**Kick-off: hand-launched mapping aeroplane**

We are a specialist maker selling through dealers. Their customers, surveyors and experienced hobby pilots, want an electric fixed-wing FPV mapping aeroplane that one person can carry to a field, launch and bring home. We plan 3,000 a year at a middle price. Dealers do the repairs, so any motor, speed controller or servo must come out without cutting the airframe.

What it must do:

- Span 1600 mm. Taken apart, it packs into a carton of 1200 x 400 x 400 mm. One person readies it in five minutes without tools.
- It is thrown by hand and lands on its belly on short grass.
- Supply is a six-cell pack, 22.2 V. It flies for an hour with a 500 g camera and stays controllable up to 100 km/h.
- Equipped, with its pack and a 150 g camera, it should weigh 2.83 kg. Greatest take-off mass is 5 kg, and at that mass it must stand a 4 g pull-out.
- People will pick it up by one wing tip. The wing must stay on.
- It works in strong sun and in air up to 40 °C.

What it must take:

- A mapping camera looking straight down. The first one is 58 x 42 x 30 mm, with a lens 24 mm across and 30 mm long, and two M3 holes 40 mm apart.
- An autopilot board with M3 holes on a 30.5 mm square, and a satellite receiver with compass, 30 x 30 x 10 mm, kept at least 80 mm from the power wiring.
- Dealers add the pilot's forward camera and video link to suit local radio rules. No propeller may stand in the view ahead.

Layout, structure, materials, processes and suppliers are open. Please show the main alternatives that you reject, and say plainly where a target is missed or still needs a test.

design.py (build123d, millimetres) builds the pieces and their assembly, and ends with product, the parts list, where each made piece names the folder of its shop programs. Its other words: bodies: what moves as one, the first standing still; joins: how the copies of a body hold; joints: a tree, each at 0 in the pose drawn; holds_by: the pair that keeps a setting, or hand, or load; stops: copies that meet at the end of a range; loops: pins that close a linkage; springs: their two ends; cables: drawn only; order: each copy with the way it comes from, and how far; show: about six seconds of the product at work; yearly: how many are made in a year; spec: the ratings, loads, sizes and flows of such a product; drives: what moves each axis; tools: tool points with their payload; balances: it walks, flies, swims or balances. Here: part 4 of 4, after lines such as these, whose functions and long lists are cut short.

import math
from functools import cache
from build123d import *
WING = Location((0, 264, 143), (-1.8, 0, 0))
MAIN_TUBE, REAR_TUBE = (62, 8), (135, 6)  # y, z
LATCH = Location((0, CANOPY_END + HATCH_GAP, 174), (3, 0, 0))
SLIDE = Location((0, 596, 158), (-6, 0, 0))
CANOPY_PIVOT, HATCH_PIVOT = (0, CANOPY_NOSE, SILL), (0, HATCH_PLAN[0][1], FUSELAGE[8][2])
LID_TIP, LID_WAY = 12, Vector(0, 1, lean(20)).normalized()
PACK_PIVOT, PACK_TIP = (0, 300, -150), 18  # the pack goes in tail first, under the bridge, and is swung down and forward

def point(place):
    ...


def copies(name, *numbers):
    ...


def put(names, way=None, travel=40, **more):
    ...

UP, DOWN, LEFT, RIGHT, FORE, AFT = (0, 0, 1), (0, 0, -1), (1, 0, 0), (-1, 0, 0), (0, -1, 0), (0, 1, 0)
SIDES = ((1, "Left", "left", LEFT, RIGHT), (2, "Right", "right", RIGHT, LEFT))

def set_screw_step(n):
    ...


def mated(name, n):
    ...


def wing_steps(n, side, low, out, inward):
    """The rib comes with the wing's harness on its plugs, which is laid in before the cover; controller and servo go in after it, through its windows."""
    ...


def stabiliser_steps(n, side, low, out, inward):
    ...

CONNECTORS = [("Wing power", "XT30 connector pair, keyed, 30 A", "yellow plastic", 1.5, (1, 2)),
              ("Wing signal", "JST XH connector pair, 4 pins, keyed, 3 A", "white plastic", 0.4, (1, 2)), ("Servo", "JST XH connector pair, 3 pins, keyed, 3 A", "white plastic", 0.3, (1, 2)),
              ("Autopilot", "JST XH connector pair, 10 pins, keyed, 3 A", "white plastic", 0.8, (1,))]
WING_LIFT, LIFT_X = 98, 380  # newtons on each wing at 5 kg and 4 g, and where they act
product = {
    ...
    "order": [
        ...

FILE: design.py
        # The fin leaves its mould with the rod in it
        {"group": "fin", "steps": [put("Fin-1"), put("Fin rod-1", DOWN, 180), put("Servo case-3, Servo output-3", LEFT), put(mated("Lead", 5), LEFT),
                                   put("@rudder", AFT, 55), put("Pushrod-3", in_place="threaded"), set_screw_step(3)]},
        put("@fin", UP, 45),
        {"group": "latch", "steps": [put("Latch housing-1"), put("Latch bolt-1", -Plane(LATCH).z_dir, 15), put("Latch spring-1", -Plane(LATCH).z_dir, 15), put("Latch floor-1", -Plane(LATCH).z_dir, 15)]},
        put("Lift pad-1", UP, 35),
        # Each plug comes on its lead and goes in after its socket is soldered
        {"group": "board", "steps": [put("Power board-1"), *(put(mated(name, n), UP, 15) for name, *_, numbers in CONNECTORS for n in numbers)]},
        put("Camera-1", UP, 165), put(copies("Screw", 1, 2), DOWN, 55), put("Receiver-1", path=[[0, 0, 20], [-18, 0, 0], [0, 0, 65]]),
        put("@board", UP, 80), put("Autopilot-1", UP, 80), put(copies("Board screw", *range(9, 17)), UP, 80), put(copies("Cable tie", 1, 2), in_place="tied"),
        put("Battery-1", turn={"at": list(PACK_PIVOT), "axis": RIGHT, "angle": PACK_TIP}, path=[[0, -71, 36], [0, 0, 110]]), put([*mated("Battery", 1), "Main fuse-1"], UP, 70),
        put("Main joiner-1, Rear joiner-1, Tail joiner-1", LEFT, 490),
        *(step for side in SIDES for step in stabiliser_steps(*side)),
        *(step for side in SIDES for step in wing_steps(*side)),
        {"group": "canopy", "steps": [put("Canopy-1"), put("Tongue-1", DOWN, 15), put("Striker-1", Plane(LATCH).y_dir, 15)]},
        {"group": "hatch", "steps": [put("Hatch-1"), put("Tongue-2", DOWN, 15), put("Hatch latch case-1, Hatch latch bolt-1", Plane(SLIDE).z_dir, 20)]},
        *(put(f"@{name}", turn={"at": list(pivot), "axis": LEFT, "angle": LID_TIP}, path=[list(LID_WAY * 12), [0, 0, 70]]) for name, pivot in (("canopy", CANOPY_PIVOT), ("hatch", HATCH_PIVOT))),
        put("@latch", Plane(LATCH).z_dir, 20),  # glued in with the canopy shut, which sets its bolt on the striker
    ],
    "show": [
        {"move": {"left propeller": 720, "right propeller": -720}, "seconds": 1.2},
        *({"move": {"left propeller": 720 + 1080 * k, "right propeller": -720 - 1080 * k, "left aileron": roll, "right aileron": -roll, "elevator": pitch, "rudder": yaw},
           "seconds": 1, "steady": True} for k, (roll, pitch, yaw) in enumerate(((0, 20, 0), (20, 5, 25), (-20, 5, -25), (0, -20, 0), (0, 0, 0)), 1)),
    ],
    "spec": {"grams": 2829, "size": [1600, 1075, None], "volts": 22.2,
             "loads": [{"on": f"Main spar-{n}", "newtons": WING_LIFT, "way": list(UP), "at": point(WING * Pos(out[0] * LIFT_X, *MAIN_TUBE))} for n, _, _, out, _ in SIDES]},
}
